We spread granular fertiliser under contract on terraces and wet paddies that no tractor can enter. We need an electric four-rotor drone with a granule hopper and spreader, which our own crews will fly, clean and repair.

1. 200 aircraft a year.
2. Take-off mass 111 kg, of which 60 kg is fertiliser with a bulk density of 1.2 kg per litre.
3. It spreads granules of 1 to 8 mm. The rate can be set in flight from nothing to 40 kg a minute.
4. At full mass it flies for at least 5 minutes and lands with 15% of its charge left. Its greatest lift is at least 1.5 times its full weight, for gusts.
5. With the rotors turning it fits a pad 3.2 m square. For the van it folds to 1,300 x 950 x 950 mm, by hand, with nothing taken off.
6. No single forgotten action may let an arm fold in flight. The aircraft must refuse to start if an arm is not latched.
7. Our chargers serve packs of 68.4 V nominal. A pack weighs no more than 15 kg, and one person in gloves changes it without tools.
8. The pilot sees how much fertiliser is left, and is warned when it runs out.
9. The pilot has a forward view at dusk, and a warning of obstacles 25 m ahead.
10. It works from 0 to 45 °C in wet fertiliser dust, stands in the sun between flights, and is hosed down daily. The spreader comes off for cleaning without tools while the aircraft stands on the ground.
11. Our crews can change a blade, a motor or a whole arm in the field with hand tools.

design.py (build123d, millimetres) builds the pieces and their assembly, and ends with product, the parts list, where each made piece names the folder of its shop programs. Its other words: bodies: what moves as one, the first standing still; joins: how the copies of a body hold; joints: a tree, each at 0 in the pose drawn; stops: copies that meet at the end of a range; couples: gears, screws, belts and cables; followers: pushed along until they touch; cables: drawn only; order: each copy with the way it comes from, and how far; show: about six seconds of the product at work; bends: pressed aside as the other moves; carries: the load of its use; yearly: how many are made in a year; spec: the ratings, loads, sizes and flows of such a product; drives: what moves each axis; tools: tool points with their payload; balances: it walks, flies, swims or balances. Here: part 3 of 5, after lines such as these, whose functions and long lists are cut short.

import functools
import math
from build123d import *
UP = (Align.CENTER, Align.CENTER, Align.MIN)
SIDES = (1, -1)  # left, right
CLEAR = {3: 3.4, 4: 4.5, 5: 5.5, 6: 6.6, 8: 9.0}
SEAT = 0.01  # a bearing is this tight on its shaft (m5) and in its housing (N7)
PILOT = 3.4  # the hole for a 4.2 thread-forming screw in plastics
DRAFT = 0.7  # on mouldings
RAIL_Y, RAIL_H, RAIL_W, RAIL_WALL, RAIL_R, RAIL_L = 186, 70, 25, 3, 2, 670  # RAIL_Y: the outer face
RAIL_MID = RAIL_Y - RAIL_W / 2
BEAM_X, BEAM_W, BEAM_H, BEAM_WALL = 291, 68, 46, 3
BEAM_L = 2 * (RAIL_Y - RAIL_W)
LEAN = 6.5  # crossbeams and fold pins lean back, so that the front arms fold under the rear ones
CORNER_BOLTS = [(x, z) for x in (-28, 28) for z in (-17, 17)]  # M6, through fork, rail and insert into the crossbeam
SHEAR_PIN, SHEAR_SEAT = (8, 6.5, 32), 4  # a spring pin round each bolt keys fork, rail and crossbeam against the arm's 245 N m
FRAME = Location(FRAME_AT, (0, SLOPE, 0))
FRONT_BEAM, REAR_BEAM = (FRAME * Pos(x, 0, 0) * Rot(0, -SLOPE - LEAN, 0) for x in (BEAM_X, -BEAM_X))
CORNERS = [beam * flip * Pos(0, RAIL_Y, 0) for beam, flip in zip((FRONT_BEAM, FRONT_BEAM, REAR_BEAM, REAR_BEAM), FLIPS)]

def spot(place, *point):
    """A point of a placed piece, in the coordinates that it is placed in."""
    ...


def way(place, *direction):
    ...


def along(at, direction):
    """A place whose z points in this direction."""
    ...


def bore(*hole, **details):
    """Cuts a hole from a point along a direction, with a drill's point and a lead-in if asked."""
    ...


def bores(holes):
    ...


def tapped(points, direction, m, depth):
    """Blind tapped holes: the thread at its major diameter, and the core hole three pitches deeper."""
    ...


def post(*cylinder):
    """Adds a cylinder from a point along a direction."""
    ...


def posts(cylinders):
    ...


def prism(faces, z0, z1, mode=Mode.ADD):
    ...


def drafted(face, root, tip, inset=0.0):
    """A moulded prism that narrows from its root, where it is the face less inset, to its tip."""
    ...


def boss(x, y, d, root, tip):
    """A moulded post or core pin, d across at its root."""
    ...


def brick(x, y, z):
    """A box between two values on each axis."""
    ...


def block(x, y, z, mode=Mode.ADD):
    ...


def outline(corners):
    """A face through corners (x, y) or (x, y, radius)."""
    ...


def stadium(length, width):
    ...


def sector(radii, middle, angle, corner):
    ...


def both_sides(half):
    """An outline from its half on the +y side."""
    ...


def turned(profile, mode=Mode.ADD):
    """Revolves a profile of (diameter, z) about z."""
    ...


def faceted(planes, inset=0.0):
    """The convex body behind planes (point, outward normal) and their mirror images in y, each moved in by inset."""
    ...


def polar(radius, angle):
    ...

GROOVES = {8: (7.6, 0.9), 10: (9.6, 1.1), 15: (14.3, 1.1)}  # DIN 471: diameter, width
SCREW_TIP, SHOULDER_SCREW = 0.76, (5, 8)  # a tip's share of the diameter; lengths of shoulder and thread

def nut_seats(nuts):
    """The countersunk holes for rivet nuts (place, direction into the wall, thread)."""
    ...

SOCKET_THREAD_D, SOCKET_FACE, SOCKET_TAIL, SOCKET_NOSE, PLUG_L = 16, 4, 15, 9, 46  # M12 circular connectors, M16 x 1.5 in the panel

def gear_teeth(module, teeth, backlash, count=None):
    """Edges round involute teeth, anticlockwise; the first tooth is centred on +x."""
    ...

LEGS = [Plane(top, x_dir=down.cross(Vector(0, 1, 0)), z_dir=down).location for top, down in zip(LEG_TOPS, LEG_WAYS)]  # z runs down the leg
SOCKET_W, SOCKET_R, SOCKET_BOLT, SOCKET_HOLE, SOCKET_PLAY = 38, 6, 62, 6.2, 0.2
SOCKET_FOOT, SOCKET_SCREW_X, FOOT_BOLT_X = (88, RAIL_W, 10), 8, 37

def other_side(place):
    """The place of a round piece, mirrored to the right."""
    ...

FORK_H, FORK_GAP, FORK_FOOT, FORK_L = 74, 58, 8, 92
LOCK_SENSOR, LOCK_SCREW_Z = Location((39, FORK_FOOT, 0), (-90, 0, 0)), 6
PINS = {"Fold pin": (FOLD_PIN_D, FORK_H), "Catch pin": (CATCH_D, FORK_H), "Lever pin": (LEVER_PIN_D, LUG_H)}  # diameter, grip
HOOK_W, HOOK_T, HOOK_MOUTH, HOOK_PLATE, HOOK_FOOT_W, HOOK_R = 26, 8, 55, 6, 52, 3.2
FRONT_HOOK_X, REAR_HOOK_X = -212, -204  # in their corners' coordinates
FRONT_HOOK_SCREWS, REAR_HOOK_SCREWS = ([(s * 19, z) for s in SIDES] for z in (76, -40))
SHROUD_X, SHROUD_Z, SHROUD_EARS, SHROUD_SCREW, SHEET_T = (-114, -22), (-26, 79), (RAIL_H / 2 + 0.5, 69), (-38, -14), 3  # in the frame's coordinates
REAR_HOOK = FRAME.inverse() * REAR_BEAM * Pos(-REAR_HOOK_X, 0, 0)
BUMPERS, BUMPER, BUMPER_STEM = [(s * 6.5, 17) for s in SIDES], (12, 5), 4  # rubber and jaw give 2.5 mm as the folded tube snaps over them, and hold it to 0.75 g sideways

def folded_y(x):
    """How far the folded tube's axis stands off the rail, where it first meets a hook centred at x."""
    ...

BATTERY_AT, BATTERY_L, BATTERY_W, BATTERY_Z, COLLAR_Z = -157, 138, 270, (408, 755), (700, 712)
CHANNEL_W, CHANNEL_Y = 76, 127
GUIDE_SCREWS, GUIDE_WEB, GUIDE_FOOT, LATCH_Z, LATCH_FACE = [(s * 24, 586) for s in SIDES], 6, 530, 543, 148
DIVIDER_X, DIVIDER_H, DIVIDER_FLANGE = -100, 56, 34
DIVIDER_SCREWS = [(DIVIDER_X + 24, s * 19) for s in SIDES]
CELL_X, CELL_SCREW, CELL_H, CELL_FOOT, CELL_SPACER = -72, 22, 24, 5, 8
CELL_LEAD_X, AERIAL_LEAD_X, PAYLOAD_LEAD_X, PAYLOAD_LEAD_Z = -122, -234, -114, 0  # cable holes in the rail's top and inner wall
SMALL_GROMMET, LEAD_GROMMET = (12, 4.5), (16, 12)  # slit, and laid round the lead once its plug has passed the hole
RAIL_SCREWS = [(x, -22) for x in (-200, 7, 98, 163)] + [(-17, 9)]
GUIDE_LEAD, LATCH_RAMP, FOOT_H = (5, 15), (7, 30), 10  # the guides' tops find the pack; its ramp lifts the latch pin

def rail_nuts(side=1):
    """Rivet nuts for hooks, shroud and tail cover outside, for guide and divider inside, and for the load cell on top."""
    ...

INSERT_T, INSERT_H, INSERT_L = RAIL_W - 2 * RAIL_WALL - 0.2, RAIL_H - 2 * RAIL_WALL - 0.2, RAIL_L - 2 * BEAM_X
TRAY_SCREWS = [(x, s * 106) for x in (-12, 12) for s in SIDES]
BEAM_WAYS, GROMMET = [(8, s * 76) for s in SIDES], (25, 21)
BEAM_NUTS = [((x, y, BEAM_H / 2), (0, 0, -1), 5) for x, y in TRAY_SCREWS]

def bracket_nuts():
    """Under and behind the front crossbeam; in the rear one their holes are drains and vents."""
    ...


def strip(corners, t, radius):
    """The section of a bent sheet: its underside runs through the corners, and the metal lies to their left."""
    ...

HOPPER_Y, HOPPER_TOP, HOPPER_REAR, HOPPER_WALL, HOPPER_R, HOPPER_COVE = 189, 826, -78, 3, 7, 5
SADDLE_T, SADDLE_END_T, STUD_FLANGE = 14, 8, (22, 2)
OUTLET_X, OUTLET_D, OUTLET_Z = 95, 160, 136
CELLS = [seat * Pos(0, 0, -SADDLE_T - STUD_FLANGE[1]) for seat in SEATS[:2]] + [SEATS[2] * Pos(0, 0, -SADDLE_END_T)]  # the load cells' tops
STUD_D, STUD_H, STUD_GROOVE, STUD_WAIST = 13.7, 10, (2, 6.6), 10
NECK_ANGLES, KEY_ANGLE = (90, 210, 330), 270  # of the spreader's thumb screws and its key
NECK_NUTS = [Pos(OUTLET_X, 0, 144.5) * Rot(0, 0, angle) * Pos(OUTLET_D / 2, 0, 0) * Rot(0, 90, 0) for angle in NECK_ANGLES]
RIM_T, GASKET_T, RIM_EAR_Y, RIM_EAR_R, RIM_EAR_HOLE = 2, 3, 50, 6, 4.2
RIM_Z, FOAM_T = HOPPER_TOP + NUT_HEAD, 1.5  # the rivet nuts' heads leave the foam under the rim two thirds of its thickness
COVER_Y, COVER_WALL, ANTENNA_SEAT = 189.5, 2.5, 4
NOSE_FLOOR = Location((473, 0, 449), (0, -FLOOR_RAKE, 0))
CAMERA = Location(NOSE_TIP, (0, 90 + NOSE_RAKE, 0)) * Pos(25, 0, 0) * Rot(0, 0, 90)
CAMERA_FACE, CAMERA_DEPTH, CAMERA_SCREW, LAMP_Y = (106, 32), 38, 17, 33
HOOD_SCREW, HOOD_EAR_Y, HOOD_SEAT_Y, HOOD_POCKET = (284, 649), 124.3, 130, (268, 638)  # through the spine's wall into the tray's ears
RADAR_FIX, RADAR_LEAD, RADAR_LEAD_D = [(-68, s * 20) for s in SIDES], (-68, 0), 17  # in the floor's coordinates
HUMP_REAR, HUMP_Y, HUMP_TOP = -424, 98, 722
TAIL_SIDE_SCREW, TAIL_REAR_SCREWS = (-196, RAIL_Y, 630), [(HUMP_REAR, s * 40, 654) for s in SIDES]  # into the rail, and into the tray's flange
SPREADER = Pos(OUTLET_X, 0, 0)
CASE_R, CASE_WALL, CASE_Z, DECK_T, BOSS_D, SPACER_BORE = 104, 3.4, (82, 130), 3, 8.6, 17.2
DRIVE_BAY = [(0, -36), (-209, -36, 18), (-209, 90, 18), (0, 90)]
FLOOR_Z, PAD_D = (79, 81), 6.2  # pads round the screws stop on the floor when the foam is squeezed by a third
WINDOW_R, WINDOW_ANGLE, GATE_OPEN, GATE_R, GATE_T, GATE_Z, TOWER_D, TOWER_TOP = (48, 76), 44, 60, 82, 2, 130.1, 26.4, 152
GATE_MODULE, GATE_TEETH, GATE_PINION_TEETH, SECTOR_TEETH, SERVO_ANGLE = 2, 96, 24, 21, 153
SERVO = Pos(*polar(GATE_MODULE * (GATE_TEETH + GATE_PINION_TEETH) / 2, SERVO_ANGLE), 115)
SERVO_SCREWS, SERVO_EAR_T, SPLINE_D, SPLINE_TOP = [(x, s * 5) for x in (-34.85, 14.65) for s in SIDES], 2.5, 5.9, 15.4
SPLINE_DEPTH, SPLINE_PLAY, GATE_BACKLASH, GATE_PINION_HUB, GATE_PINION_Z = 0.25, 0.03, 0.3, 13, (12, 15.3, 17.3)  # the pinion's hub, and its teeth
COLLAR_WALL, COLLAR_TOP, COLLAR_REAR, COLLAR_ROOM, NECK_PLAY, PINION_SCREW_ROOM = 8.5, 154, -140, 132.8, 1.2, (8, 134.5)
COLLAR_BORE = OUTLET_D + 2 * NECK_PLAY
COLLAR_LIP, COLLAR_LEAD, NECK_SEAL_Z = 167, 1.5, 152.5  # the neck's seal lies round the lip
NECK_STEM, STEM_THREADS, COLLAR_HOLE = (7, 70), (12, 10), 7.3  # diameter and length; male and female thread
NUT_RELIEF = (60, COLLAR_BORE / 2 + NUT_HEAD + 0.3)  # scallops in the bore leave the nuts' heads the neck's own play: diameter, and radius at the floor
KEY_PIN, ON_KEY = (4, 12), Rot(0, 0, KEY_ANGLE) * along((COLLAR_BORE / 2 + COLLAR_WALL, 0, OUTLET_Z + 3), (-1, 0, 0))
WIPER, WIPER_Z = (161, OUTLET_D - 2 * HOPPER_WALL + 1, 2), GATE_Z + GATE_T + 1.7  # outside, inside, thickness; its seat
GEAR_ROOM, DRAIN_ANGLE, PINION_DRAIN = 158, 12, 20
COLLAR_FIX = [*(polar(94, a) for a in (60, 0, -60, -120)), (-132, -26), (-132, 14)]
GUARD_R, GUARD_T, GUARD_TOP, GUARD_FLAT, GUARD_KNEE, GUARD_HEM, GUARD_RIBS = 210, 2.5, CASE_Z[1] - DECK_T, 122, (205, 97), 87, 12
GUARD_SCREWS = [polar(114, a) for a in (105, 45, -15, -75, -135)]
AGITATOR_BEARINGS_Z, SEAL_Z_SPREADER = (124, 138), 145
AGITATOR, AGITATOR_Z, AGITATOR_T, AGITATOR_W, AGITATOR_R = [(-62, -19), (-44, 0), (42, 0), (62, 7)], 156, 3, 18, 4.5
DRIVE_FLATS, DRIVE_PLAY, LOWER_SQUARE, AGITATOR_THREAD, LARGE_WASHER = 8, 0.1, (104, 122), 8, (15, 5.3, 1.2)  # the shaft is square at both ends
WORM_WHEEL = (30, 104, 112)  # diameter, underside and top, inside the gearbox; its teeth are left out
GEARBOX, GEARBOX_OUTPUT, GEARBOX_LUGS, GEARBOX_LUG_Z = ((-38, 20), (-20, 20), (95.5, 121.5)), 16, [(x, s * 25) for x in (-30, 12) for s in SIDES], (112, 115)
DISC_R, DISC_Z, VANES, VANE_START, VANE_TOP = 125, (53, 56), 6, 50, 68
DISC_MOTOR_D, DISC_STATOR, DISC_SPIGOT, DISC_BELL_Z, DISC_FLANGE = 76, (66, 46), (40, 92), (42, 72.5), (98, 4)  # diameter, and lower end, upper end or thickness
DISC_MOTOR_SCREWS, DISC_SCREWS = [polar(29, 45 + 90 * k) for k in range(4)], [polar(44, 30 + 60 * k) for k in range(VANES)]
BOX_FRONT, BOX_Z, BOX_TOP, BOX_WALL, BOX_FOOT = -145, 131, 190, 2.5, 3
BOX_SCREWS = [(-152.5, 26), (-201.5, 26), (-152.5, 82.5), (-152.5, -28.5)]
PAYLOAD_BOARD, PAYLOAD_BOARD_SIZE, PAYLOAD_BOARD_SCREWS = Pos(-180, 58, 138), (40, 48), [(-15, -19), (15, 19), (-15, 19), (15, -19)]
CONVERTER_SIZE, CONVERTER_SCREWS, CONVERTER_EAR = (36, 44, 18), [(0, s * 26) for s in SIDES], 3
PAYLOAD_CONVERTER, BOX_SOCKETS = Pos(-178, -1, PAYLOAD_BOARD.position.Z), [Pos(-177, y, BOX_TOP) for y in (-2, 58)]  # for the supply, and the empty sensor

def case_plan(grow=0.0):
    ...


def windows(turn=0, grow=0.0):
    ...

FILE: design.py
def collar_holes():
    """For the thumb screws' stems, and for the key pin, which is 0.05 tight."""
    stems = [SPREADER.inverse() * nut * Pos(0, 0, NECK_PLAY + COLLAR_WALL + 1) for nut in NECK_NUTS]
    return [*((stem.position, way(stem, 0, 0, -1), COLLAR_HOLE, COLLAR_WALL + 2) for stem in stems), (spot(ON_KEY, 0, 0, -1), way(ON_KEY, 0, 0, 1), KEY_PIN[0] - 0.05, COLLAR_WALL + 2)]


def nut_reliefs():
    d, floor = NUT_RELIEF
    return [(*polar(floor - d / 2, angle), COLLAR_TOP) for angle in NECK_ANGLES]


def gear_room():
    """Round the gate, its sector and the pinion, with the three drains."""
    x, y, _ = SERVO.position
    with BuildSketch() as room:
        Circle(GATE_R + 0.75)
        add(sector((GATE_R - 6, GATE_MODULE * (GATE_TEETH / 2 + 1) + 1.5), SERVO_ANGLE, GEAR_ROOM - DRAIN_ANGLE, 3.2))
        add([sector((GATE_R - 6, CASE_R + 6), SERVO_ANGLE + s * (GEAR_ROOM - DRAIN_ANGLE) / 2, DRAIN_ANGLE, 3.2) for s in SIDES])
        with Locations((x, y)):
            Circle(GATE_MODULE * (GATE_PINION_TEETH + 3.5) / 2)
            Rectangle(PINION_DRAIN, DRIVE_BAY[-1][1] + 6 - y, align=(Align.CENTER, Align.MIN))
    return room.face()


def make_collar():
    """Takes the hopper's neck, and roofs the gate and its pinion."""
    deck, neck = CASE_Z[1], COLLAR_BORE
    with BuildPart() as collar:
        prism(case_plan(), deck, OUTLET_Z)
        split(bisect_by=Plane.YZ.offset(COLLAR_REAR))
        post((0, 0, OUTLET_Z), (0, 0, 1), neck + 2 * COLLAR_WALL, NECK_SEAL_Z - OUTLET_Z)
        post((0, 0, OUTLET_Z), (0, 0, 1), COLLAR_LIP, COLLAR_TOP - OUTLET_Z)
        bore((0, 0, COLLAR_TOP), (0, 0, -1), neck, COLLAR_TOP - OUTLET_Z, lead=COLLAR_LEAD)
        bores([(centre, (0, 0, -1), NUT_RELIEF[0], COLLAR_TOP - OUTLET_Z) for centre in nut_reliefs()])
        bore((0, 0, deck), (0, 0, 1), OUTLET_D - 2 * HOPPER_WALL, 10)
        prism(gear_room(), deck, COLLAR_ROOM, Mode.SUBTRACT)
        bore((0, 0, deck), (0, 0, 1), WIPER[0], WIPER_Z - deck)
        bore((SERVO.position.X, SERVO.position.Y, deck), (0, 0, 1), PINION_SCREW_ROOM[0], PINION_SCREW_ROOM[1] - deck)
        bores([((i, j, deck), (0, 0, 1), CLEAR[4], 6) for i, j in COLLAR_FIX] + collar_holes())
    return collar.part


def make_neck_stem():
    """Its shoulder is at z = 0."""
    (d, length), (male, female) = NECK_STEM, STEM_THREADS
    with BuildPart() as stem:
        turned([(0, -male), (SCREW_TIP * 4, -male), (4, 0.48 - male), (4, 0), (d - 0.6, 0), (d, 0.3), (d, length), (0, length)])
        bore((0, 0, length), (0, 0, -1), 4, female)
    return stem.part


def make_gate():
    """Drawn shut: its two windows stand GATE_OPEN short of the chutes."""
    teeth = Wire(gear_teeth(GATE_MODULE, GATE_TEETH, GATE_BACKLASH, SECTOR_TEETH))
    first = SERVO_ANGLE - 18 * 360 / GATE_TEETH
    with BuildPart() as gate:
        with BuildSketch():
            Circle(GATE_R)
            add(Rot(0, 0, first) * Face(Wire([*teeth.edges(), Edge.make_line(teeth @ 1, (0, 0)), Edge.make_line((0, 0), teeth @ 0)])))
            add(windows(-GATE_OPEN), mode=Mode.SUBTRACT)
            Circle(TOWER_D / 2 + 0.25, mode=Mode.SUBTRACT)
        extrude(amount=GATE_T, dir=(0, 0, 1))
    return gate.part


def servo_spline(play=0.0):
    """The 25-tooth spline of a standard servo."""
    return [polar(SPLINE_D / 2 + play - SPLINE_DEPTH * (k % 2), 7.2 * k) for k in range(50)]


def make_gate_pinion():
    """In the servo's coordinates."""
    with BuildPart() as pinion:
        prism(Face(Wire(gear_teeth(GATE_MODULE, GATE_PINION_TEETH, GATE_BACKLASH))), *GATE_PINION_Z[1:])
        post((0, 0, GATE_PINION_Z[0]), (0, 0, 1), GATE_PINION_HUB, GATE_PINION_Z[1] - GATE_PINION_Z[0])
        prism(outline(servo_spline(SPLINE_PLAY)), GATE_PINION_Z[0], SPLINE_TOP, Mode.SUBTRACT)
        bore((0, 0, SPLINE_TOP), (0, 0, 1), CLEAR[3], GATE_T)
    return pinion.part


def make_servo_case():
    with BuildPart() as case:
        block((-30.3, 10.1), (-10, 10), (-26.7, 10))
        block((-37.35, 17.15), (-10, 10), (0, SERVO_EAR_T))
        post((0, 0, 10), (0, 0, 1), 13, 1.6)
        bores([((0, 0, 11.6), (0, 0, -1), SPLINE_D + 0.1, 2), *(((x, y, 0), (0, 0, 1), 4.4, SERVO_EAR_T) for x, y in SERVO_SCREWS)])
    return case.part


def make_servo_output():
    with BuildPart() as output:
        post((0, 0, 9.6), (0, 0, 1), SPLINE_D, 2)
        prism(outline(servo_spline()), 11.6, SPLINE_TOP)
        bore((0, 0, SPLINE_TOP), (0, 0, -1), 3, 5)
    return output.part


def make_agitator_shaft():
    (lower, upper), (end, collar), top, (groove, width) = AGITATOR_BEARINGS_Z, LOWER_SQUARE, AGITATOR_Z + AGITATOR_T - 0.2, GROOVES[10]
    with BuildPart() as shaft:
        turned([(0, end), (7.6, end), (10, end + 1.2), (10, collar), (12.6, collar), (12.6, lower), (10 + SEAT, lower), (10 + SEAT, upper + 5), (groove, upper + 5), (groove, upper + 5 + width),
                (10, upper + 5 + width), (10, top - 0.4), (9.2, top), (0, top)])
        for span in (LOWER_SQUARE, (AGITATOR_Z, top)):
            with PolarLocations(0, 4):
                block((DRIVE_FLATS / 2, 10), (-10, 10), span, Mode.SUBTRACT)
        tapped([(0, 0, top)], (0, 0, -1), 5, AGITATOR_THREAD)
    return shaft.part


def flatted_hole():
    with BuildSketch() as hole:
        Circle(5 + DRIVE_PLAY / 2)
        Rectangle(DRIVE_FLATS + DRIVE_PLAY, DRIVE_FLATS + DRIVE_PLAY, mode=Mode.INTERSECT)
    return hole.face()


def make_agitator():
    """One end sweeps the gate, the other stirs the funnel's mouth."""
    with BuildPart() as agitator:
        extrude(Plane.XZ * strip(AGITATOR, AGITATOR_T, AGITATOR_R), AGITATOR_W / 2, both=True)
        prism(flatted_hole(), 0, AGITATOR_T, Mode.SUBTRACT)
    return agitator.part


def make_agitator_motor():
    ((back, _), _, (low, top)), (wheel, under, over) = GEARBOX, WORM_WHEEL
    with BuildPart() as motor:
        block(*GEARBOX)
        fillet(motor.edges().filter_by(Axis.Z), 3)
        post((back, 0, (low + top) / 2), (-1, 0, 0), 31, 57)
        prism([Pos(x, 0) * Rot(0, 0, 90) * stadium(2 * y + 10, 10) for x, y in GEARBOX_LUGS if y > 0], *GEARBOX_LUG_Z)
        bore((0, 0, under - 0.05), (0, 0, 1), wheel + 1, over - under + 0.1)
        bores([((0, 0, low), (0, 0, 1), GEARBOX_OUTPUT + 0.1, top - low), *(((x, y, GEARBOX_LUG_Z[0]), (0, 0, 1), CLEAR[4], 3) for x, y in GEARBOX_LUGS)])
    return motor.part


def make_agitator_output():
    (low, top), (wheel, under, over) = GEARBOX[2], WORM_WHEEL
    with BuildPart() as output:
        posts([((0, 0, low), (0, 0, 1), GEARBOX_OUTPUT, top - low), ((0, 0, under), (0, 0, 1), wheel, over - under)])
        prism(flatted_hole(), low, top, Mode.SUBTRACT)
    return output.part

def make_disc():
    low, top = DISC_Z
    with BuildPart() as disc:
        post((0, 0, low), (0, 0, 1), 2 * DISC_R, top - low)
        with PolarLocations(0, VANES):
            add(drafted(outline(both_sides([(VANE_START, 1.4), (DISC_R - 1, 1.4)])), top, VANE_TOP))
        bores([((0, 0, low), (0, 0, 1), DISC_MOTOR_D + 0.2, top - low), *(((x, y, low), (0, 0, 1), CLEAR[4], top - low) for x, y in DISC_SCREWS)])
    return disc.part


def make_disc_motor():
    """Its stator hangs in the bell, and its spigot holds the drive."""
    (stator, end), (spigot, top), face, rim = DISC_STATOR, DISC_SPIGOT, FLOOR_Z[0], DISC_BELL_Z[1] + 0.5
    with BuildPart() as motor:
        turned([(0, end), (stator, end), (stator, rim), (DISC_MOTOR_D, rim), (DISC_MOTOR_D, face), (spigot, face), (spigot, top - 1), (spigot - 2, top), (0, top)])
        bores([((x, y, face), (0, 0, -1), 4, 8) for x, y in DISC_MOTOR_SCREWS])
    return motor.part


def make_disc_motor_bell():
    (stator, end), (low, top), (flange, thick), seat = DISC_STATOR, DISC_BELL_Z, DISC_FLANGE, DISC_Z[1]
    with BuildPart() as bell:
        turned([(0, low), (DISC_MOTOR_D - 2, low), (DISC_MOTOR_D, low + 1), (DISC_MOTOR_D, seat), (flange, seat), (flange, seat + thick), (DISC_MOTOR_D, seat + thick), (DISC_MOTOR_D, top),
                (stator + 0.1, top), (stator + 0.1, end - 0.1), (0, end - 0.1)])
        bores([((x, y, seat), (0, 0, 1), 4, thick) for x, y in DISC_SCREWS])
    return bell.part


def make_shaft_seal():
    with BuildPart() as seal:
        turned([(21.2, 0), (22, 0.7), (22, 6.3), (21.2, 7), (18.6, 7), (18.6, 2), (14.2, 2), (14.2, 6.6), (13.2, 6.6), (10, 5), (12.9, 2), (13, 0)])
    return seal.part


def box_plan():
    return outline([(BOX_FRONT, DRIVE_BAY[1][1], 6), (BOX_FRONT, DRIVE_BAY[2][1], 6), DRIVE_BAY[2], DRIVE_BAY[1]])


@functools.cache
def box_moulding():
    deck, plan = CASE_Z[1], box_plan()
    with BuildPart() as box:
        add(drafted(plan, BOX_Z, BOX_TOP))
        fillet(box.edges().group_by(Axis.Z)[-1], 2)
        add(drafted(plan, BOX_Z, BOX_TOP - BOX_WALL, BOX_WALL), mode=Mode.SUBTRACT)
        add([boss(x, y, 13.6, BOX_TOP - BOX_WALL, BOX_Z).intersect(drafted(plan, BOX_Z, BOX_TOP, 1)).solid() for x, y in BOX_SCREWS])
        add([boss(x, y, PAD_D, BOX_Z, deck) for x, y in BOX_SCREWS])
        add([boss(x, y, 10, BOX_TOP, BOX_Z + BOX_FOOT) for x, y in BOX_SCREWS], mode=Mode.SUBTRACT)
        bores([((x, y, deck), (0, 0, 1), CLEAR[4], BOX_Z + BOX_FOOT - deck) for x, y in BOX_SCREWS])
    return box.part


def make_box_gasket():
    rim = box_plan().outer_wire()
    with BuildPart() as gasket:
        with BuildSketch():
            add(Face(rim, [rim.offset_2d(-3.5)]))
            with Locations(*BOX_SCREWS):
                Circle(6.5)
                Circle(PAD_D / 2 + 0.15, mode=Mode.SUBTRACT)
        extrude(amount=FOAM_T, dir=(0, 0, 1))
    return gasket.part


def make_motor_box():
    with BuildPart() as box:
        add(box_moulding())
        bores([(socket.position, (0, 0, -1), SOCKET_THREAD_D + 0.2, BOX_WALL) for socket in BOX_SOCKETS])
    return box.part


def guard_body(wall=0.0):
    """What lies under the guard's top face, or with a wall under its underside; the ribs run down the cone."""
    knee_r, knee_z = GUARD_KNEE
    slope = math.degrees(math.atan2(GUARD_TOP - knee_z, knee_r - GUARD_FLAT))
    section = outline([(-50, GUARD_TOP), (GUARD_FLAT, GUARD_TOP, 10), (knee_r, knee_z, 8), (GUARD_R + (GUARD_R - knee_r) * 2, 3 * GUARD_HEM - 2 * knee_z), (-50, 3 * GUARD_HEM - 2 * knee_z)])
    section = Face(section.outer_wire().offset_2d(-wall)) if wall else section
    on_cone = Pos(GUARD_FLAT, 0, GUARD_TOP) * Rot(0, slope, 0)
    rib = faceted([((0, 0, 3.5), (0, 0, 1)), ((0, 4, 3.5), (0, 0.7, 1)), ((14, 0, 3.5), (-0.7, 0, 1)), ((72, 0, 3.5), (0.7, 0, 1)), ((0, 0, -4.5 - 2 * wall), (0, 0, -1))], wall)
    with BuildPart() as body:
        revolve(Plane.XZ * section.split(Plane.YZ), Axis.Z)
        add([Rot(0, 0, 360 * k / GUARD_RIBS) * on_cone * rib for k in range(GUARD_RIBS)])
    return body.part


def make_guard():
    with BuildPart() as guard:
        add(guard_body())
        add(guard_body(GUARD_T), mode=Mode.SUBTRACT)
        split(bisect_by=Plane.XY.offset(GUARD_HEM))
        prism(guard_opening(), 0, 200, Mode.SUBTRACT)
        bores([((x, y, GUARD_TOP), (0, 0, -1), CLEAR[4], GUARD_T) for x, y in GUARD_SCREWS])
    return guard.part


def guard_opening():
    with BuildSketch() as opening:
        Circle(CASE_R + 1.5)
        add(outline([(0, DRIVE_BAY[0][1] - 7), (-GUARD_R - 20, DRIVE_BAY[0][1] - 7), (-GUARD_R - 20, DRIVE_BAY[-1][1] + 7), (0, DRIVE_BAY[-1][1] + 7)]))
    return opening.face()


# ---- Avionics tray on the front crossbeam, in its coordinates
TRAY_Z, TRAY_X, TRAY_NOSE, TRAY_WAY = BEAM_H / 2, (-26, 38), [(124, 90, 6), (46, 111, 4), (26, 111)], 32
CONTROLLER, CONTROLLER_SIZE, CONTROLLER_SCREWS = Pos(15, 0, TRAY_Z + SHEET_T), (56, 110, 28), [(x, y) for x in (-33, 33) for y in (-42, 42)]
STANDOFF_H = 8
HUB_BOARD, HUB_BOARD_SIZE, HUB_BOARD_SCREWS = Pos(88, 0, TRAY_Z + SHEET_T + STANDOFF_H), (60, 150), [(x, y) for x in (-25, 25) for y in (-70, 0, 70)]
# The board lies under a gasketed box, and its sealed sockets stand through a foam mat
HUB_BOX, HUB_BOX_SCREWS, HUB_BOX_ROOF, HUB_SLOT = (67, 157), [(x, s * 83) for x in (-20, 20) for s in SIDES], 16, (14, 134)
LIGHT_WALL, EAR_W, EAR_T, GASKET_LIP = 2, 10, 4, (1, 3.5)  # of hub box and power hood; their foam's edges, outside and inside the wall's outer face
PLUG_ROW, SEALED_PLUGS = 20, {2: (8.2, 7.1), 3: (8.5, 9.1), 4: (8.5, 11.1), 6: (12.9, 9.9), 8: (12.6, 11.9)}  # JST JWPF: ways, and the body's size
REAR_ROW = [("feed A", 60, 2), ("rear left arm", 48, 6), ("rear left lock", 36, 3), ("left cell", 24, 4), ("battery", 12, 3),
            ("payload", -12, 3), ("right cell", -24, 4), ("rear right lock", -36, 3), ("rear right arm", -48, 6), ("feed B", -60, 2)]
FRONT_ROW = [("front left arm", 60, 6), ("front left lock", 48, 3), ("controller", 35.5, 8), ("throttle", 22, 8), ("front cell", 9.5, 4),
             ("camera", -11, 8), ("radar", -25, 8), ("front right lock", -48, 3), ("front right arm", -60, 6)]
HUB_PLUGS = {name: (s * PLUG_ROW, y, ways) for s, row in zip(SIDES, (FRONT_ROW, REAR_ROW)) for name, y, ways in row}
EAR_SCREW = spot(FRONT_BEAM.inverse(), HOOD_SCREW[0], 0, HOOD_SCREW[1])
TRAY_EAR = [(TRAY_X[1], 50), (EAR_SCREW.X + 8, EAR_SCREW.Z + 9, 5), (EAR_SCREW.X - 10, EAR_SCREW.Z + 9, 5), (TRAY_X[0], 50)]
TRAY_NUTS = [((EAR_SCREW.X, s * (HOOD_EAR_Y + SHEET_T), EAR_SCREW.Z), (0, -s, 0), 5) for s in SIDES]
TRAY_TAPS = [((place.position.X + x, y, TRAY_Z + SHEET_T), (0, 0, -1), 3, SHEET_T) for place, points in ((CONTROLLER, CONTROLLER_SCREWS), (HUB_BOARD, HUB_BOARD_SCREWS + HUB_BOX_SCREWS)) for x, y in points]


def make_avionics_tray():
    ear_y, ear_top = HOOD_EAR_Y + SHEET_T, TRAY_EAR[1][1]
    with BuildPart() as tray:
        extrude(Plane.YZ.offset(TRAY_X[0]) * strip([(-ear_y, ear_top), (-ear_y, TRAY_Z), (ear_y, TRAY_Z), (ear_y, ear_top)], SHEET_T, SHEET_T), TRAY_X[1] - TRAY_X[0], dir=(1, 0, 0))
        extrude(Plane.XZ * outline([(TRAY_X[0], 0), (TRAY_X[1], 0), *TRAY_EAR]), 200, both=True, mode=Mode.INTERSECT)
        prism(outline(both_sides(TRAY_NOSE)), TRAY_Z, TRAY_Z + SHEET_T)
        bores([((x, y, TRAY_Z), (0, 0, 1), d, SHEET_T) for places, d in ((TRAY_SCREWS, CLEAR[5]), (BEAM_WAYS, TRAY_WAY)) for x, y in places] + TRAY_TAPS + nut_seats(TRAY_NUTS))
    return tray.part


def make_flight_controller():
    length, width, high = CONTROLLER_SIZE
    with BuildPart() as unit:
        Box(length, width, high - 8, align=UP)
        fillet(unit.edges().filter_by(Axis.Z), 4)
        with Locations((0, -14, high - 8)):
            with GridLocations(6, 1, 9, 1):
                Box(2, 70, 8, align=UP)  # fins
        posts([((x, 38, high - 8), (0, 0, 1), 14, 5) for x in (-17, 0, 17)] + [((x, -width / 2, 12), (0, -1, 0), 8, 4) for x in (-16, 0, 16)])  # sockets, aerial jacks
        prism([Pos(0, y) * stadium(2 * CONTROLLER_SCREWS[-1][0] + 9, 9) for _, y in CONTROLLER_SCREWS[:2]], 0, 3)
        bores([((x, y, 0), (0, 0, 1), CLEAR[3], 3) for x, y in CONTROLLER_SCREWS])
    return unit.part


BOARD_T, BOARD_HOLE, BOARD_R = 1.6, 3.2, 3


def make_board(size, holes):
    with BuildPart() as board:
        with BuildSketch():
            RectangleRounded(*size, BOARD_R)
            with Locations(*holes):
                Circle(BOARD_HOLE / 2, mode=Mode.SUBTRACT)
        extrude(amount=BOARD_T)
    return board.part


def make_hub_board():
    return make_board(HUB_BOARD_SIZE, HUB_BOARD_SCREWS)


def box_ears(place, screws):
    """Upright ears on a box's side walls, over a tray at the place's z = 0; their pads stop the foam's squeeze at a third."""
    ears, up = [], way(place.inverse(), 0, 0, 1)
    for x, y in screws:
        ear = outline([(x + i * EAR_W / 2, y + math.copysign(1, y) * j, r) for i, j, r in ((-1, -6, 0), (1, -6, 0), (1, EAR_W / 2, 3), (-1, EAR_W / 2, 3))])
        ears += [place * Solid.extrude(Pos(0, 0, 1) * ear, up * (EAR_T / up.Z)), place * Solid.extrude(Pos(x, y) * Face(Wire.make_circle(PAD_D / 2)), up * (1 / up.Z))]
    return ears


def ear_holes(place, screws):
    return [(spot(place, x, y, 0), way(place, 0, 0, 1), CLEAR[3], EAR_T + 1) for x, y in screws]


def make_wall_gasket(plan):
    rim = plan.outer_wire()
    with BuildPart() as gasket:
        extrude(Face(rim.offset_2d(GASKET_LIP[0]), [rim.offset_2d(-GASKET_LIP[1])]), FOAM_T, dir=(0, 0, 1))
    return gasket.part


def hub_box_plan(inset=0.0):
    return outline(both_sides([(s * (HUB_BOX[0] / 2 - inset), HUB_BOX[1] / 2 - inset, 6 - inset) for s in SIDES]))


def make_hub_box():
    """In the board's coordinates."""
    with BuildPart() as box:
        prism(hub_box_plan(), 1 - STANDOFF_H, HUB_BOX_ROOF + LIGHT_WALL)
        prism(hub_box_plan(LIGHT_WALL), 1 - STANDOFF_H, HUB_BOX_ROOF, Mode.SUBTRACT)
        with BuildSketch(Plane.XY.offset(HUB_BOX_ROOF)):
            with GridLocations(2 * PLUG_ROW, 1, 2, 1):
                RectangleRounded(*HUB_SLOT, 1)
        extrude(amount=LIGHT_WALL, mode=Mode.SUBTRACT)
        add(box_ears(Pos(0, 0, -STANDOFF_H), HUB_BOX_SCREWS))
        bores(ear_holes(Pos(0, 0, -STANDOFF_H), HUB_BOX_SCREWS))
    return box.part


def make_plug_mat():
    with BuildPart() as mat:
        with BuildSketch():
            add(hub_box_plan(LIGHT_WALL))
            for x, y, ways in HUB_PLUGS.values():
                with Locations((x, y)):
                    RectangleRounded(*(size - 0.4 for size in SEALED_PLUGS[ways]), 1, mode=Mode.SUBTRACT)
        extrude(amount=GASKET_T)
    return mat.part


def make_payload_board():
    return make_board(PAYLOAD_BOARD_SIZE, PAYLOAD_BOARD_SCREWS)


# ---- Camera, radar and antennas
RADAR_SIZE, RADAR_SCREWS, BRACKET_T = (45, 90, 90), [(s * 19, z) for s in SIDES for z in (-20, -42)], 4


BRACKET_W, BRACKET_SCREWS, CAMERA_WAY = 64, [(4, s * 20) for s in SIDES], 12  # under the front crossbeam, in its coordinates
BRACKET_FLOOR, BRACKET_BACK = FRONT_BEAM.inverse() * NOSE_FLOOR * Pos(0, 0, COVER_WALL), FRONT_BEAM.inverse() * CAMERA * Pos(0, 0, -CAMERA_DEPTH)
BRACKET_KNEE = Axis(BRACKET_BACK.position, way(BRACKET_BACK, 0, 1, 0)).intersect(Plane(BRACKET_FLOOR))
BRACKET = [(-10, -BEAM_H / 2 - SHEET_T), (40, -BEAM_H / 2 - SHEET_T), *((p.X, p.Z) for p in (spot(BRACKET_FLOOR, -88, 0, 0), BRACKET_KNEE, spot(BRACKET_BACK, 0, 12, 0)))]
RADAR_NUTS = [(spot(BRACKET_FLOOR, x, y, 0), way(BRACKET_FLOOR, 0, 0, 1), 4) for x, y in RADAR_FIX]


def bracket_holes():
    up, back = way(BRACKET_FLOOR, 0, 0, 1), way(BRACKET_BACK, 0, 0, -1)
    holes = [*(((x, y, BRACKET[0][1]), (0, 0, 1), CLEAR[5]) for x, y in BRACKET_SCREWS), (spot(BRACKET_FLOOR, *RADAR_LEAD), up, SMALL_GROMMET[0]), (BRACKET_BACK.position, back, CAMERA_WAY),
             *((spot(BRACKET_BACK, s * CAMERA_SCREW, 0, 0), back, CLEAR[4]) for s in SIDES)]
    return [(*hole, SHEET_T) for hole in holes]


def make_nose_bracket():
    """Carries the camera, the radar and the cover's floor."""
    with BuildPart() as bracket:
        extrude(Plane.XZ * strip(BRACKET, SHEET_T, SHEET_T), BRACKET_W / 2, both=True)
        bores(bracket_holes() + nut_seats(RADAR_NUTS))
    return bracket.part


def make_camera():
    """Looks along +z."""
    with BuildPart() as camera:
        prism(stadium(*CAMERA_FACE), -14, 4)
        chamfer(camera.edges().group_by(Axis.Z)[-1], 2)
        block((-24, 24), (-12, 12), (-CAMERA_DEPTH, -14))
        post((0, 0, 4), (0, 0, 1), 20, 4)
        bores([((0, 0, 8), (0, 0, -1), 13, 2), *(((s * LAMP_Y, 0, 4), (0, 0, -1), 14, 5, False, 4) for s in SIDES), *(((s * CAMERA_SCREW, 0, -CAMERA_DEPTH), (0, 0, 1), 4, 8) for s in SIDES)])
    return camera.part


def make_lamp():
    with BuildPart() as lamp:
        Cylinder(7, 6, align=UP)
        fillet(lamp.edges().group_by(Axis.Z)[-1], 2)
    return lamp.part


def make_radar():
    """In the coordinates of the nose's floor."""
    depth, width, high = RADAR_SIZE
    with BuildPart() as radar:
        block((-depth, 0), (-width / 2, width / 2), (-high - 2, -2))
        fillet(radar.edges().filter_by(Axis.X), 8)
        chamfer(radar.faces().sort_by(Axis.X)[-1].edges(), 2.5)
        post((-depth, 0, -31), (-1, 0, 0), 10, 4)
        bores([((-depth, y, z), (1, 0, 0), 4, 9) for y, z in RADAR_SCREWS])
    return radar.part


def make_radar_bracket():
    back = -RADAR_SIZE[0]
    with BuildPart() as bracket:
        extrude(Plane.XZ * outline([(back, 0), (back, -54), (back - BRACKET_T - 2, -54), (back - 36, -BRACKET_T - 2), (back - 36, 0)]), 36, both=True)
        block((back - 40, back - BRACKET_T), (-32, 32), (-60, -BRACKET_T), Mode.SUBTRACT)
        bores([((back, y, z), (-1, 0, 0), CLEAR[4], BRACKET_T) for y, z in RADAR_SCREWS] + [((x, y, 0), (0, 0, -1), CLEAR[4], BRACKET_T) for x, y in RADAR_FIX]
              + [((back, 0, -31), (-1, 0, 0), 13, BRACKET_T), ((*RADAR_LEAD, 0), (0, 0, -1), RADAR_LEAD_D, BRACKET_T)])
    return bracket.part


def make_antenna(d, high, foot_d, foot_h, screws):
    with BuildPart() as antenna:
        turned([(0, -9), (8, -9), (8, 0), (foot_d, 0), (foot_d, foot_h), (d + 1, foot_h + 4), (d, high), (0, high)])
        fillet(antenna.edges().group_by(Axis.Z)[-1].filter_by(GeomType.CIRCLE), 3)
        bores([((x, y, 0), (0, 0, 1), 3, 8) for x, y in screws])
    return antenna.part


BATTERY_REAR = BATTERY_AT - BATTERY_L / 2
HANDLE_H, GRIP, HAND_WELL = 24, (26, 10), (96, 116, 22)  # a well under the grip leaves a gloved hand 36 mm
PLUG_X, PLUG_W, SOCKET_Z = (BATTERY_REAR - 42, BATTERY_REAR - 8), 84, (659, 690)
BLADE_CONTACTS, DATA_CONTACTS = [s * y for s in SIDES for y in (10, 20, 30)], [sum(PLUG_X) / 2 + x for x in (-6, 0, 6)]  # y of the power blades; x of the CAN pins
SOCKET_SCREWS = [(sum(PLUG_X) / 2, s * 49) for s in SIDES]
BAR_T, BAR_W, BAR_L, TERMINAL_X, TERMINAL_FOOT, RISER_T = 5, 18, 212, -280, 645, 6
LUG_T, LUG_L, LUG_AXIS = 1.2, 18, 4.2
BARS = [(-306, 13, 654), (-334, -13, 664)]  # plus, minus: x of the bar, y of its stem, z of its underside
LUG_YS = [(62, 90), (48, 76)]  # of the rear and the front arm's lead on each bar
BAR_FIX_Y, AUX_Y = 101, 30
POWER_X, POWER_Z = 3.1, 6.5  # the four power leads' places in a grommet and a bush
BLOCK_SCREWS = [(x, s * 28) for x in (-46, -68) for s in SIDES]
FUSE_BLOCK = ((7, 27), (-5, 19), (0, 21))  # from its screw on the plus bar
CONVERTERS = [Pos(-104, s * 50, TRAY_Z + SHEET_T) for s in SIDES]  # either one carries the avionics
# A gasketed hood shuts bars, lugs, fuses and converters in; only the socket stands through its roof, in a foam collar
POWER_HOOD, POWER_HOOD_FOOT, POWER_HOOD_TOP = [(-230, 61.5, 5), (-243.5, 61.5, 2), (-243.5, 115.5, 5), (-372, 115.5, 6), (-399, 90, 6)], 625, 684
POWER_HOOD_SCREWS, ON_TAIL_TRAY = [(x, s * 120) for x in (14, -38, -90) for s in SIDES], REAR_BEAM * Pos(0, 0, TRAY_Z + SHEET_T)


def make_battery():
    (low, top), (under, over), half, wide = BATTERY_Z, COLLAR_Z, BATTERY_L / 2, BATTERY_W / 2
    rounded = lambda grow, r: outline(both_sides([(half + min(grow, 2), wide + grow, r), (-half - grow, wide + grow, r)]))  # its front passes the hopper's rim by 6
    (ramp, rise), between = LATCH_RAMP, CHANNEL_W / 2 + 6
    with BuildPart() as pack:
        prism(rounded(0, 15), low, under)
        fillet(pack.edges().group_by(Axis.Z)[0], 5)
        for s in SIDES:
            prism(outline([(-between, s * (wide + 2)), (-CHANNEL_W / 2, s * (CHANNEL_Y + 3)), (-CHANNEL_W / 2, s * CHANNEL_Y), (CHANNEL_W / 2, s * CHANNEL_Y), (CHANNEL_W / 2, s * (CHANNEL_Y + 3)), (between, s * (wide + 2))]), low, under, Mode.SUBTRACT)
        add([brick((-CHANNEL_W / 2, CHANNEL_W / 2), (-wide, wide), (low, low + FOOT_H)), brick((-half, half), (36 - wide, wide - 36), (low, low + FOOT_H))], mode=Mode.SUBTRACT)  # leaves four feet
        extrude(Plane.YZ * outline([(CHANNEL_Y, low + FOOT_H), (CHANNEL_Y - ramp, low + FOOT_H), (CHANNEL_Y, low + FOOT_H + rise)]), 8, both=True, mode=Mode.SUBTRACT)
        posts([((x, s * CHANNEL_Y, z), (0, s, 0), 5, 0.3) for x, z in ((-26, low + 18), (26, low + 18)) for s in SIDES])  # screw heads
        prism(rounded(6, 16), under, over)
        add(Solid.make_loft([(Pos(0, 0, z) * rounded(grow, 14)).outer_wire() for z, grow in ((over, 4), (over + 12, -2), (top, -4))], True))
        add([brick((-between, between), (s * 112, s * wide), (top - 9, top)) for s in SIDES], mode=Mode.SUBTRACT)
        crown, (length, span, deep) = top + HANDLE_H, HAND_WELL
        for s in SIDES:  # the handle's posts
            extrude(Plane.YZ * outline([(s * 100, top), (s * 92, crown, 8), (s * span / 2, crown), (s * span / 2, top)]), 24, both=True)
        prism(outline(both_sides([(s * length / 2, span / 2, 12) for s in SIDES])), top - deep, top, Mode.SUBTRACT)
        with BuildSketch(Plane.XZ):
            with Locations((0, crown - GRIP[1] / 2)):
                RectangleRounded(*GRIP, 4)
        extrude(amount=span / 2, both=True)
        post((44, 80, top), (0, 0, 1), 16, 2)  # switch
        block((PLUG_X[0] - BATTERY_AT, -half + 4), (-PLUG_W / 2, PLUG_W / 2), (SOCKET_Z[1] + 0.5, top - 24))
        add([Pos(PLUG_X[0] - BATTERY_AT + 7, y - 1, SOCKET_Z[1] - 16) * Solid.make_box(20, 2, 17) for y in BLADE_CONTACTS])
        posts([((x - BATTERY_AT, 0, SOCKET_Z[1] + 1), (0, 0, -1), 2, 11) for x in DATA_CONTACTS])
        bore((0, CHANNEL_Y, LATCH_Z), (0, -1, 0), 8, 8)
    return pack.part


def make_battery_socket():
    low, top = SOCKET_Z
    with BuildPart() as socket:
        block(PLUG_X, (-PLUG_W / 2, PLUG_W / 2), SOCKET_Z)
        chamfer(socket.edges().group_by(Axis.Z)[-1], 2)
        prism(Pos(sum(PLUG_X) / 2, 0) * Rot(0, 0, 90) * stadium(2 * SOCKET_SCREWS[0][1] + 12, 16), low, low + 5)
        add([Pos(PLUG_X[0] + 6.5, y - 1, top - 18) * Solid.make_box(21, 2, 18) for y in BLADE_CONTACTS], mode=Mode.SUBTRACT)
        for _, y, z in BARS:  # terminals
            block((TERMINAL_X - 9, PLUG_X[0]), (y - 9, y + 9), (TERMINAL_FOOT, z))
            block((PLUG_X[0], PLUG_X[0] + RISER_T), (y - 9, y + 9), (TERMINAL_FOOT, low))
            bore((TERMINAL_X, y, z), (0, 0, -1), 6, 9)
        bores([((x, y, low), (0, 0, 1), CLEAR[4], 5) for x, y in SOCKET_SCREWS] + [((x, 0, top), (0, 0, -1), 2, 12) for x in DATA_CONTACTS])
    return socket.part


def lug_places(pole):
    """Left rear, left front, right rear and right front, each aimed at its grommet; then the fuse block's."""
    x, _, z = BARS[pole]
    aims = [(Vector(x, s * y, z + BAR_T), power_lane(pole, front, s, 0)) for s in SIDES for front, y in enumerate(LUG_YS[pole])]
    return [Plane(lug, x_dir=(lane.X - lug.X, lane.Y - lug.Y, 0), z_dir=(0, 0, 1)).location for lug, lane in aims] + [Pos(x, AUX_Y, z + BAR_T)]


def grommet_y(z):
    """Where a lead runs down through a crossbeam's grommet, to turn outward at this level; the upper ones turn sooner, and keep off the edge."""
    return BEAM_WAYS[0][1] + 0.88 * z - 0.6


def power_lane(pole, front, side, z):
    """Where an arm's plus or minus lead runs down through the grommet."""
    return spot(REAR_BEAM, BEAM_WAYS[0][0] + POWER_X * (2 * front - 1), side * grommet_y(POWER_Z * SIDES[pole]), z)


def make_bus_bar(pole):
    x, y, z = BARS[pole]
    half, end = BAR_W / 2, BAR_L / 2
    with BuildPart() as bar:
        prism(outline([(x - half, -end, 3), (x + half, -end, 3), (x + half, y - half, 3), (TERMINAL_X + half, y - half, 3), (TERMINAL_X + half, y + half, 3), (x + half, y + half, 3), (x + half, end, 3), (x - half, end, 3)]), z, z + BAR_T)
        bores([((TERMINAL_X, y, z), (0, 0, 1), CLEAR[6], BAR_T), *(((x, s * BAR_FIX_Y, z), (0, 0, 1), CLEAR[4], BAR_T) for s in SIDES), *((lug.position, (0, 0, -1), 5, BAR_T) for lug in lug_places(pole))])
    return bar.part


def make_lug():
    with BuildPart() as lug:
        prism(Pos(4, 0) * stadium(19, 11), 0, LUG_T)
        post((9, 0, LUG_AXIS), (1, 0, 0), 2 * LUG_AXIS, LUG_L - 9)
        bores([((0, 0, 0), (0, 0, 1), 5.3, 2), ((LUG_L, 0, LUG_AXIS), (-1, 0, 0), 6.2, 8)])
    return lug.part


def make_fuse_block():
    with BuildPart() as fuses:
        block(*FUSE_BLOCK)
        fillet(fuses.edges().filter_by(Axis.Z), 2)
        prism(Pos(4, 0) * stadium(18, 10), 0, LUG_T)
        bore((0, 0, 0), (0, 0, 1), 5.3, LUG_T)
    return fuses.part


BLOCK_STEPS = [(BARS[1][0] + BAR_W / 2 + 2, BARS[1][2]), (BARS[0][0] + BAR_W / 2 + 2, BARS[0][2]), (PLUG_X[0] + RISER_T + 1, TERMINAL_FOOT), (PLUG_X[1] - 4, SOCKET_Z[0])]  # front edge and top of each
BLOCK_PLAN = [(BLOCK_STEPS[3][0], 57, 3), (BLOCK_STEPS[1][0], 57, 8), (BLOCK_STEPS[1][0], BAR_L / 2 + 2, 3), (BARS[1][0] - BAR_W / 2 - 2, BAR_L / 2 + 2, 3)]
LUG_POCKET, BAR_PILOT, SOCKET_PILOT, BLOCK_PILOT = (9, 6), 12, 12, 12


def make_power_block():
    """Levels the battery socket on the leaning tray, and insulates the two bars."""
    with BuildPart() as base:
        prism(outline(both_sides(BLOCK_PLAN)), 620, BARS[1][2])
        for (x0, _), (x1, z) in zip(BLOCK_STEPS, BLOCK_STEPS[1:]):
            block((x0, x1), (-BAR_L, BAR_L), (z, BARS[1][2]), Mode.SUBTRACT)
        split(bisect_by=Plane(ON_TAIL_TRAY))
        bores([(lug.position, (0, 0, -1), LUG_POCKET[0], BAR_T + LUG_POCKET[1]) for pole in (0, 1) for lug in lug_places(pole)])
        bores([*(((x, s * BAR_FIX_Y, z), (0, 0, -1), PILOT, BAR_PILOT, True) for x, _, z in BARS for s in SIDES), *(((x, y, SOCKET_Z[0]), (0, 0, -1), PILOT, SOCKET_PILOT, True) for x, y in SOCKET_SCREWS),
               *((spot(REAR_BEAM, x, y, TRAY_Z + SHEET_T), way(REAR_BEAM, 0, 0, 1), PILOT, BLOCK_PILOT, True) for x, y in BLOCK_SCREWS)])
    return base.part


def socket_plan(grow):
    return outline(both_sides([(PLUG_X[1] + grow, PLUG_W / 2 + grow), (PLUG_X[0] - grow, PLUG_W / 2 + grow)]))


def hood_room():
    """The hood's inside, and the opening for the socket."""
    ceiling = POWER_HOOD_TOP - LIGHT_WALL
    return [drafted(outline(both_sides(POWER_HOOD)), POWER_HOOD_FOOT, ceiling, LIGHT_WALL), drafted(socket_plan(0.5), ceiling, POWER_HOOD_TOP)]


@functools.cache
def hood_moulding():
    with BuildPart() as hood:
        add(drafted(outline(both_sides(POWER_HOOD)), POWER_HOOD_FOOT, POWER_HOOD_TOP))
        add(hood_room(), mode=Mode.SUBTRACT)
        split(bisect_by=Plane(ON_TAIL_TRAY * Pos(0, 0, 1)))
        add(box_ears(ON_TAIL_TRAY, POWER_HOOD_SCREWS))
    return hood.part


def make_power_hood():
    with BuildPart() as hood:
        add(hood_moulding())
        bores(ear_holes(ON_TAIL_TRAY, POWER_HOOD_SCREWS))
    return hood.part


def hood_foot():
    """Where the hood's upright walls meet the leaning tray."""
    return outline(both_sides([((x - ON_TAIL_TRAY.position.X) / math.cos(math.radians(LEAN)), y, r) for x, y, r in POWER_HOOD]))


def make_socket_collar():
    with BuildPart() as collar:
        prism(socket_plan(3.5), 0, GASKET_T)
        prism(socket_plan(-0.5), 0, GASKET_T, Mode.SUBTRACT)
    return collar.part


TAIL_TRAY, FLANGE_W = [(42, 64, 4), (32, 64, 2), (32, 126, 6), (-104, 126, 10), (-134, 96, 10), (-140, 52)], 104
FLANGE = REAR_BEAM.inverse() * Pos(HUMP_REAR, 0, TAIL_REAR_SCREWS[0][2]) * Rot(0, DRAFT, 0) * Pos(COVER_WALL, 0, 0)  # lies on the cover's rear wall
FLANGE_TIP, FLANGE_KNEE = spot(FLANGE, 0, 0, 9), Axis(FLANGE.position, way(FLANGE, 0, 0, 1)).intersect(Plane.XY.offset(TRAY_Z))
TAIL_TRAY_HOLES = [(x, y, d) for places, d in ((TRAY_SCREWS, CLEAR[5]), (BEAM_WAYS, TRAY_WAY), (BLOCK_SCREWS, CLEAR[4])) for x, y in places]
TAIL_TRAY_NUTS = [(spot(FLANGE, 0, y, 0), way(FLANGE, 1, 0, 0), 4) for _, y, _ in TAIL_REAR_SCREWS]
TAIL_TRAY_TAPS = [((x, y, TRAY_Z + SHEET_T), (0, 0, -1), 3, SHEET_T) for x, y in POWER_HOOD_SCREWS + [tuple(spot(place, *screw, 0))[:2] for place in CONVERTERS for screw in CONVERTER_SCREWS]]


def make_tail_tray():
    with BuildPart() as tray:
        prism(outline(both_sides(TAIL_TRAY)), TRAY_Z, TRAY_Z + SHEET_T)
        extrude(Plane.XZ * strip([(FLANGE_TIP.X, FLANGE_TIP.Z), (FLANGE_KNEE.X, TRAY_Z), (0, TRAY_Z)], SHEET_T, SHEET_T), FLANGE_W / 2, both=True)
        bores([((x, y, TRAY_Z), (0, 0, 1), d, SHEET_T) for x, y, d in TAIL_TRAY_HOLES] + TAIL_TRAY_TAPS + nut_seats(TAIL_TRAY_NUTS))
    return tray.part


def make_converter():
    length, width, high = CONVERTER_SIZE
    with BuildPart() as unit:
        Box(length, width, high - 5, align=UP)
        with Locations((0, 0, high - 5)):
            with GridLocations(1, 7, 1, 7):
                Box(length, 2, 5, align=UP)
        prism(Rot(0, 0, 90) * stadium(2 * CONVERTER_SCREWS[0][1] + 10, 10), 0, CONVERTER_EAR)
        bores([((x, y, 0), (0, 0, 1), CLEAR[3], CONVERTER_EAR) for x, y in CONVERTER_SCREWS])
    return unit.part


# ---- Where every copy stands, what it moves with and how it is joined, in the order of assembly
# Every machine screw without a lock nut has a locking patch, and the arms' stop screws are locked with threadlocker once set
PLACES, BODIES, JOINS = {}, {"frame": []}, []
HERE, OVER = Location(), Rot(180, 0, 0)
CORNER_NAMES = ("front left", "front right", "rear left", "rear right")
SIDE_NAMES = {1: "left", -1: "right"}


def xyz(vector):
    return [round(v, 4) + 0.0 for v in vector]


def latest(name):
    return f"{name}-{len(PLACES[name])}"


def put(name, *places, side=(0, 0, 1), travel=60, body="frame", **joins):
    """Steps that bring copies to their places, each from a side of its own place, and join them to the latest copy of another piece."""
    steps = {}
    for place in places:
        PLACES.setdefault(name, []).append(place)
        BODIES.setdefault(body, []).append(latest(name))
        JOINS.extend([latest(name), latest(other), kind] for kind, other in joins.items())
        steps.setdefault(tuple(xyz(way(place, *side))), []).append(latest(name))
    return [{"put": copies, "from": list(direction), "travel": travel} for direction, copies in steps.items()]


def screws(name, places, body="frame"):
    return put(name, *places, travel=float(name.split("x")[-1]) + 1, body=body)


def at(place, points, z=0.0, turn=HERE):
    return [place * Pos(x, y, z) * turn for x, y in points]


def together(*puts):
    """The parts of one bought unit, in one step."""
    return [{**puts[0][0], "put": [copy for steps in puts for copy in steps[0]["put"]]}]


def group(name, steps, *path):
    """Built aside, then brought in backward along a path."""
    return [{"group": name, "steps": steps}, {"put": ["@" + name], "path": [xyz(move) for move in path]}]


def by_path(steps, *path):
    return [{"put": step["put"], "path": [xyz(move) for move in path]} for step in steps]


def bearing(size, place, side, housing, fixed, moving):
    how = dict(side=(0, 0, side), travel=25)
    return together(put(f"Bearing {size} outer ring", place, body=fixed, press=housing, **how), put(f"Bearing {size} inner ring", place, body=moving, **how))


def seated(shaft, size, count=1):
    """Presses the latest inner rings on a shaft."""
    rings = len(PLACES[f"Bearing {size} inner ring"])
    JOINS.extend([f"Bearing {size} inner ring-{rings - k}", latest(shaft), "press"] for k in range(count))
    return []


def facing(place, side):
    """Turns a screw so that its head lies toward +y or -y."""
    return place * Rot(-90 * side, 0, 0)


def rivet_nuts(host, place, nuts, kind="Rivet"):
    return [step for at, direction, m in nuts for step in put(f"{kind} nut M{m}", place * along(at, -Vector(direction)), travel=12, crimp=host)]


def pinned(name, place, body="frame"):
    """A headed pin from above, and its circlip from below."""
    d, grip = PINS[name]
    return put(name, place * Pos(0, 0, grip / 2), travel=grip + 10, body=body) + put(f"Circlip {d}", place * Pos(0, 0, -grip / 2 - GROOVES[d][1] - 0.05), side=(0, 0, -1), travel=10, body=body)


def cell_steps(cell, foot_screw):
    return put("Load cell", cell) + screws(foot_screw, at(cell, [(s * CELL_SCREW, 0) for s in SIDES], CELL_FOOT - CELL_H))


def rail_steps(side):
    name = f"Rail {SIDE_NAMES[side]}"
    steps = put(name, FRAME) + rivet_nuts(name, FRAME, rail_nuts(side))
    for insert, end, corner in zip(("Front insert", "Rear insert"), SIDES, CORNERS[side < 0::2]):
        steps += put(insert, FRAME * Pos(end * BEAM_X, side * RAIL_MID, 0), side=(end, 0, 0), travel=INSERT_L + 5)
        steps += put("Rail bush", facing(corner * Pos(0, -RAIL_W, 0), -1), travel=10, press=name)
    return group(name.lower(), steps, (0, side * 60, 0))

def frame_steps():
    steps = put("Crossbeam", FRONT_BEAM) + rivet_nuts("Crossbeam", FRONT_BEAM, BEAM_NUTS + bracket_nuts()) + rail_steps(1)
    steps += put("Crossbeam", REAR_BEAM, side=(0, -1, 0)) + rivet_nuts("Crossbeam", REAR_BEAM, BEAM_NUTS) + rail_steps(-1)
    for k, corner in enumerate(CORNERS):
        rail, pins = f"Rail {SIDE_NAMES[SIDES[k % 2]]}", [facing(corner * Pos(x, (SHEAR_PIN[2] - RAIL_W) / 2, z), -1) for x, z in CORNER_BOLTS]
        steps += put("Shear pin", *pins, side=(0, 0, -1), travel=SHEAR_PIN[2] + 1, press=rail)
        steps += put("Fork", corner, side=(0, 1, 0)) + screws("Cap screw M6x50", [facing(corner * Pos(x, FORK_FOOT, z), 1) for x, z in CORNER_BOLTS])
        steps += put("Fork bush", facing(corner * Pos(0, FORK_FOOT, 0), 1), travel=90, press="Fork")
        JOINS.append([latest("Fork bush"), latest(rail), "press"])
        steps += put("Lock sensor", corner * LOCK_SENSOR, travel=90) + screws("Button screw M3x16", at(corner * LOCK_SENSOR, [(0, s * LOCK_SCREW_Z) for s in SIDES], 10))
    for beam in (FRONT_BEAM, REAR_BEAM):
        steps += put("Grommet", *at(beam, BEAM_WAYS, BEAM_H / 2), travel=10)
    steps += put("Lead grommet", facing(FRAME * Pos(PAYLOAD_LEAD_X, RAIL_W - RAIL_Y, PAYLOAD_LEAD_Z), 1), travel=10)
    steps += put("Divider", FRAME * Pos(DIVIDER_X, 0, 0), travel=80)
    steps += screws("Button screw M5x14", [facing(FRAME * Pos(x, s * (BEAM_L / 2 - SHEET_T), z), -s) for x, z in DIVIDER_SCREWS for s in SIDES])
    for side, name in SIDE_NAMES.items():
        guide = Pos(BATTERY_AT, 0, 0) * Rot(0, 0, 90 - 90 * side)
        steps += put("Battery guide", guide, side=(0, -1, 0)) + put("Button screw M5x16", *(facing(guide * Pos(x, RAIL_Y - RAIL_W - GUIDE_WEB, z), -1) for x, z in GUIDE_SCREWS))
        cell, feet = CELLS[side < 0], [(s * CELL_SCREW, 0) for s in SIDES]
        steps += put("Spacer", *at(cell, feet, -CELL_H - CELL_SPACER)) + cell_steps(cell, "Button screw M5x25")
        stud = cell * Pos(0, 0, STUD_FLANGE[1])
        steps += put("Cell stud", stud) + screws("Button screw M6x20", [stud * Pos(0, 0, STUD_H)])
        steps += put("Small grommet", *at(FRAME, [(x, side * RAIL_MID) for x in (CELL_LEAD_X, AERIAL_LEAD_X)], RAIL_H / 2), travel=10)
        steps += screws("Button screw M3x6", [facing(FRAME * Pos(x, side * RAIL_Y, z), side) for x, z in RAIL_SCREWS])
        steps += put(f"Shroud {name}", FRAME * Pos(0, side * RAIL_Y, 0), side=(0, side, 0))
        steps += screws("Button screw M5x14", [facing(FRAME * Pos(SHROUD_SCREW[0], side * (RAIL_Y + SHEET_T), SHROUD_SCREW[1]), side)])
        for piece, foot, x, stand_off, holes in (("Front hook", FRONT_BEAM * Pos(FRONT_HOOK_X, 0, 0), FRONT_HOOK_X, 0, FRONT_HOOK_SCREWS), ("Rear hook", FRAME * REAR_HOOK, REAR_HOOK_X, SHEET_T, REAR_HOOK_SCREWS)):
            hook = foot * Rot(0, 0, 90 - 90 * side) * Pos(0, RAIL_Y + stand_off, 0)
            steps += put(piece, hook, side=(0, 1, 0)) + screws(f"Button screw M5x{20 if stand_off else 16}", [facing(hook * Pos(i, HOOK_PLATE, k), 1) for i, k in holes])
            steps += put("Bumper", *at(hook * Pos(0, folded_y(x) - stand_off, 0), BUMPERS, -HOOK_MOUTH / 2, OVER), side=(0, 0, -1), travel=12, press=piece)
    return steps


def skid_steps(side):
    name, steps = SIDE_NAMES[side], put(f"Skid {SIDE_NAMES[side]}", HERE)
    feet = [FRAME * Pos(end * BEAM_X, side * RAIL_MID, -RAIL_H / 2) for end in SIDES]
    for end, leg, foot in zip(("Front", "Rear"), LEGS, feet):
        leg = leg if side > 0 else other_side(leg)
        steps += put(f"{end} socket {name}", leg, side=(0, 0, -1))
        steps += screws("Cap screw M6x50", [leg * Pos(SOCKET_W / 2, 0, SOCKET_BOLT) * Rot(0, 90, 0)]) + put("Lock nut M6", leg * Pos(-SOCKET_W / 2, 0, SOCKET_BOLT) * Rot(0, -90, 0), travel=15)
        steps += put("Socket foot", foot) + screws("Sunk screw M6x20", at(foot, [(s * SOCKET_SCREW_X, 0) for s in SIDES]))
    first, *bolts = [bolt for foot in feet for bolt in at(foot, [(s * FOOT_BOLT_X, 0) for s in SIDES], -SOCKET_FOOT[2], OVER)]
    steps = group(f"{name} skid", steps, way(FRAME, 0, 0, -60))
    steps += by_path(put("Hexagon screw M6x20", first), way(FRAME, 0, 0, -20.5), way(FRAME, 5, 0, 0), way(FRAME, 0, side * 60, 0))  # from the side, over the leaning socket
    return steps + screws("Hexagon screw M6x20", bolts)
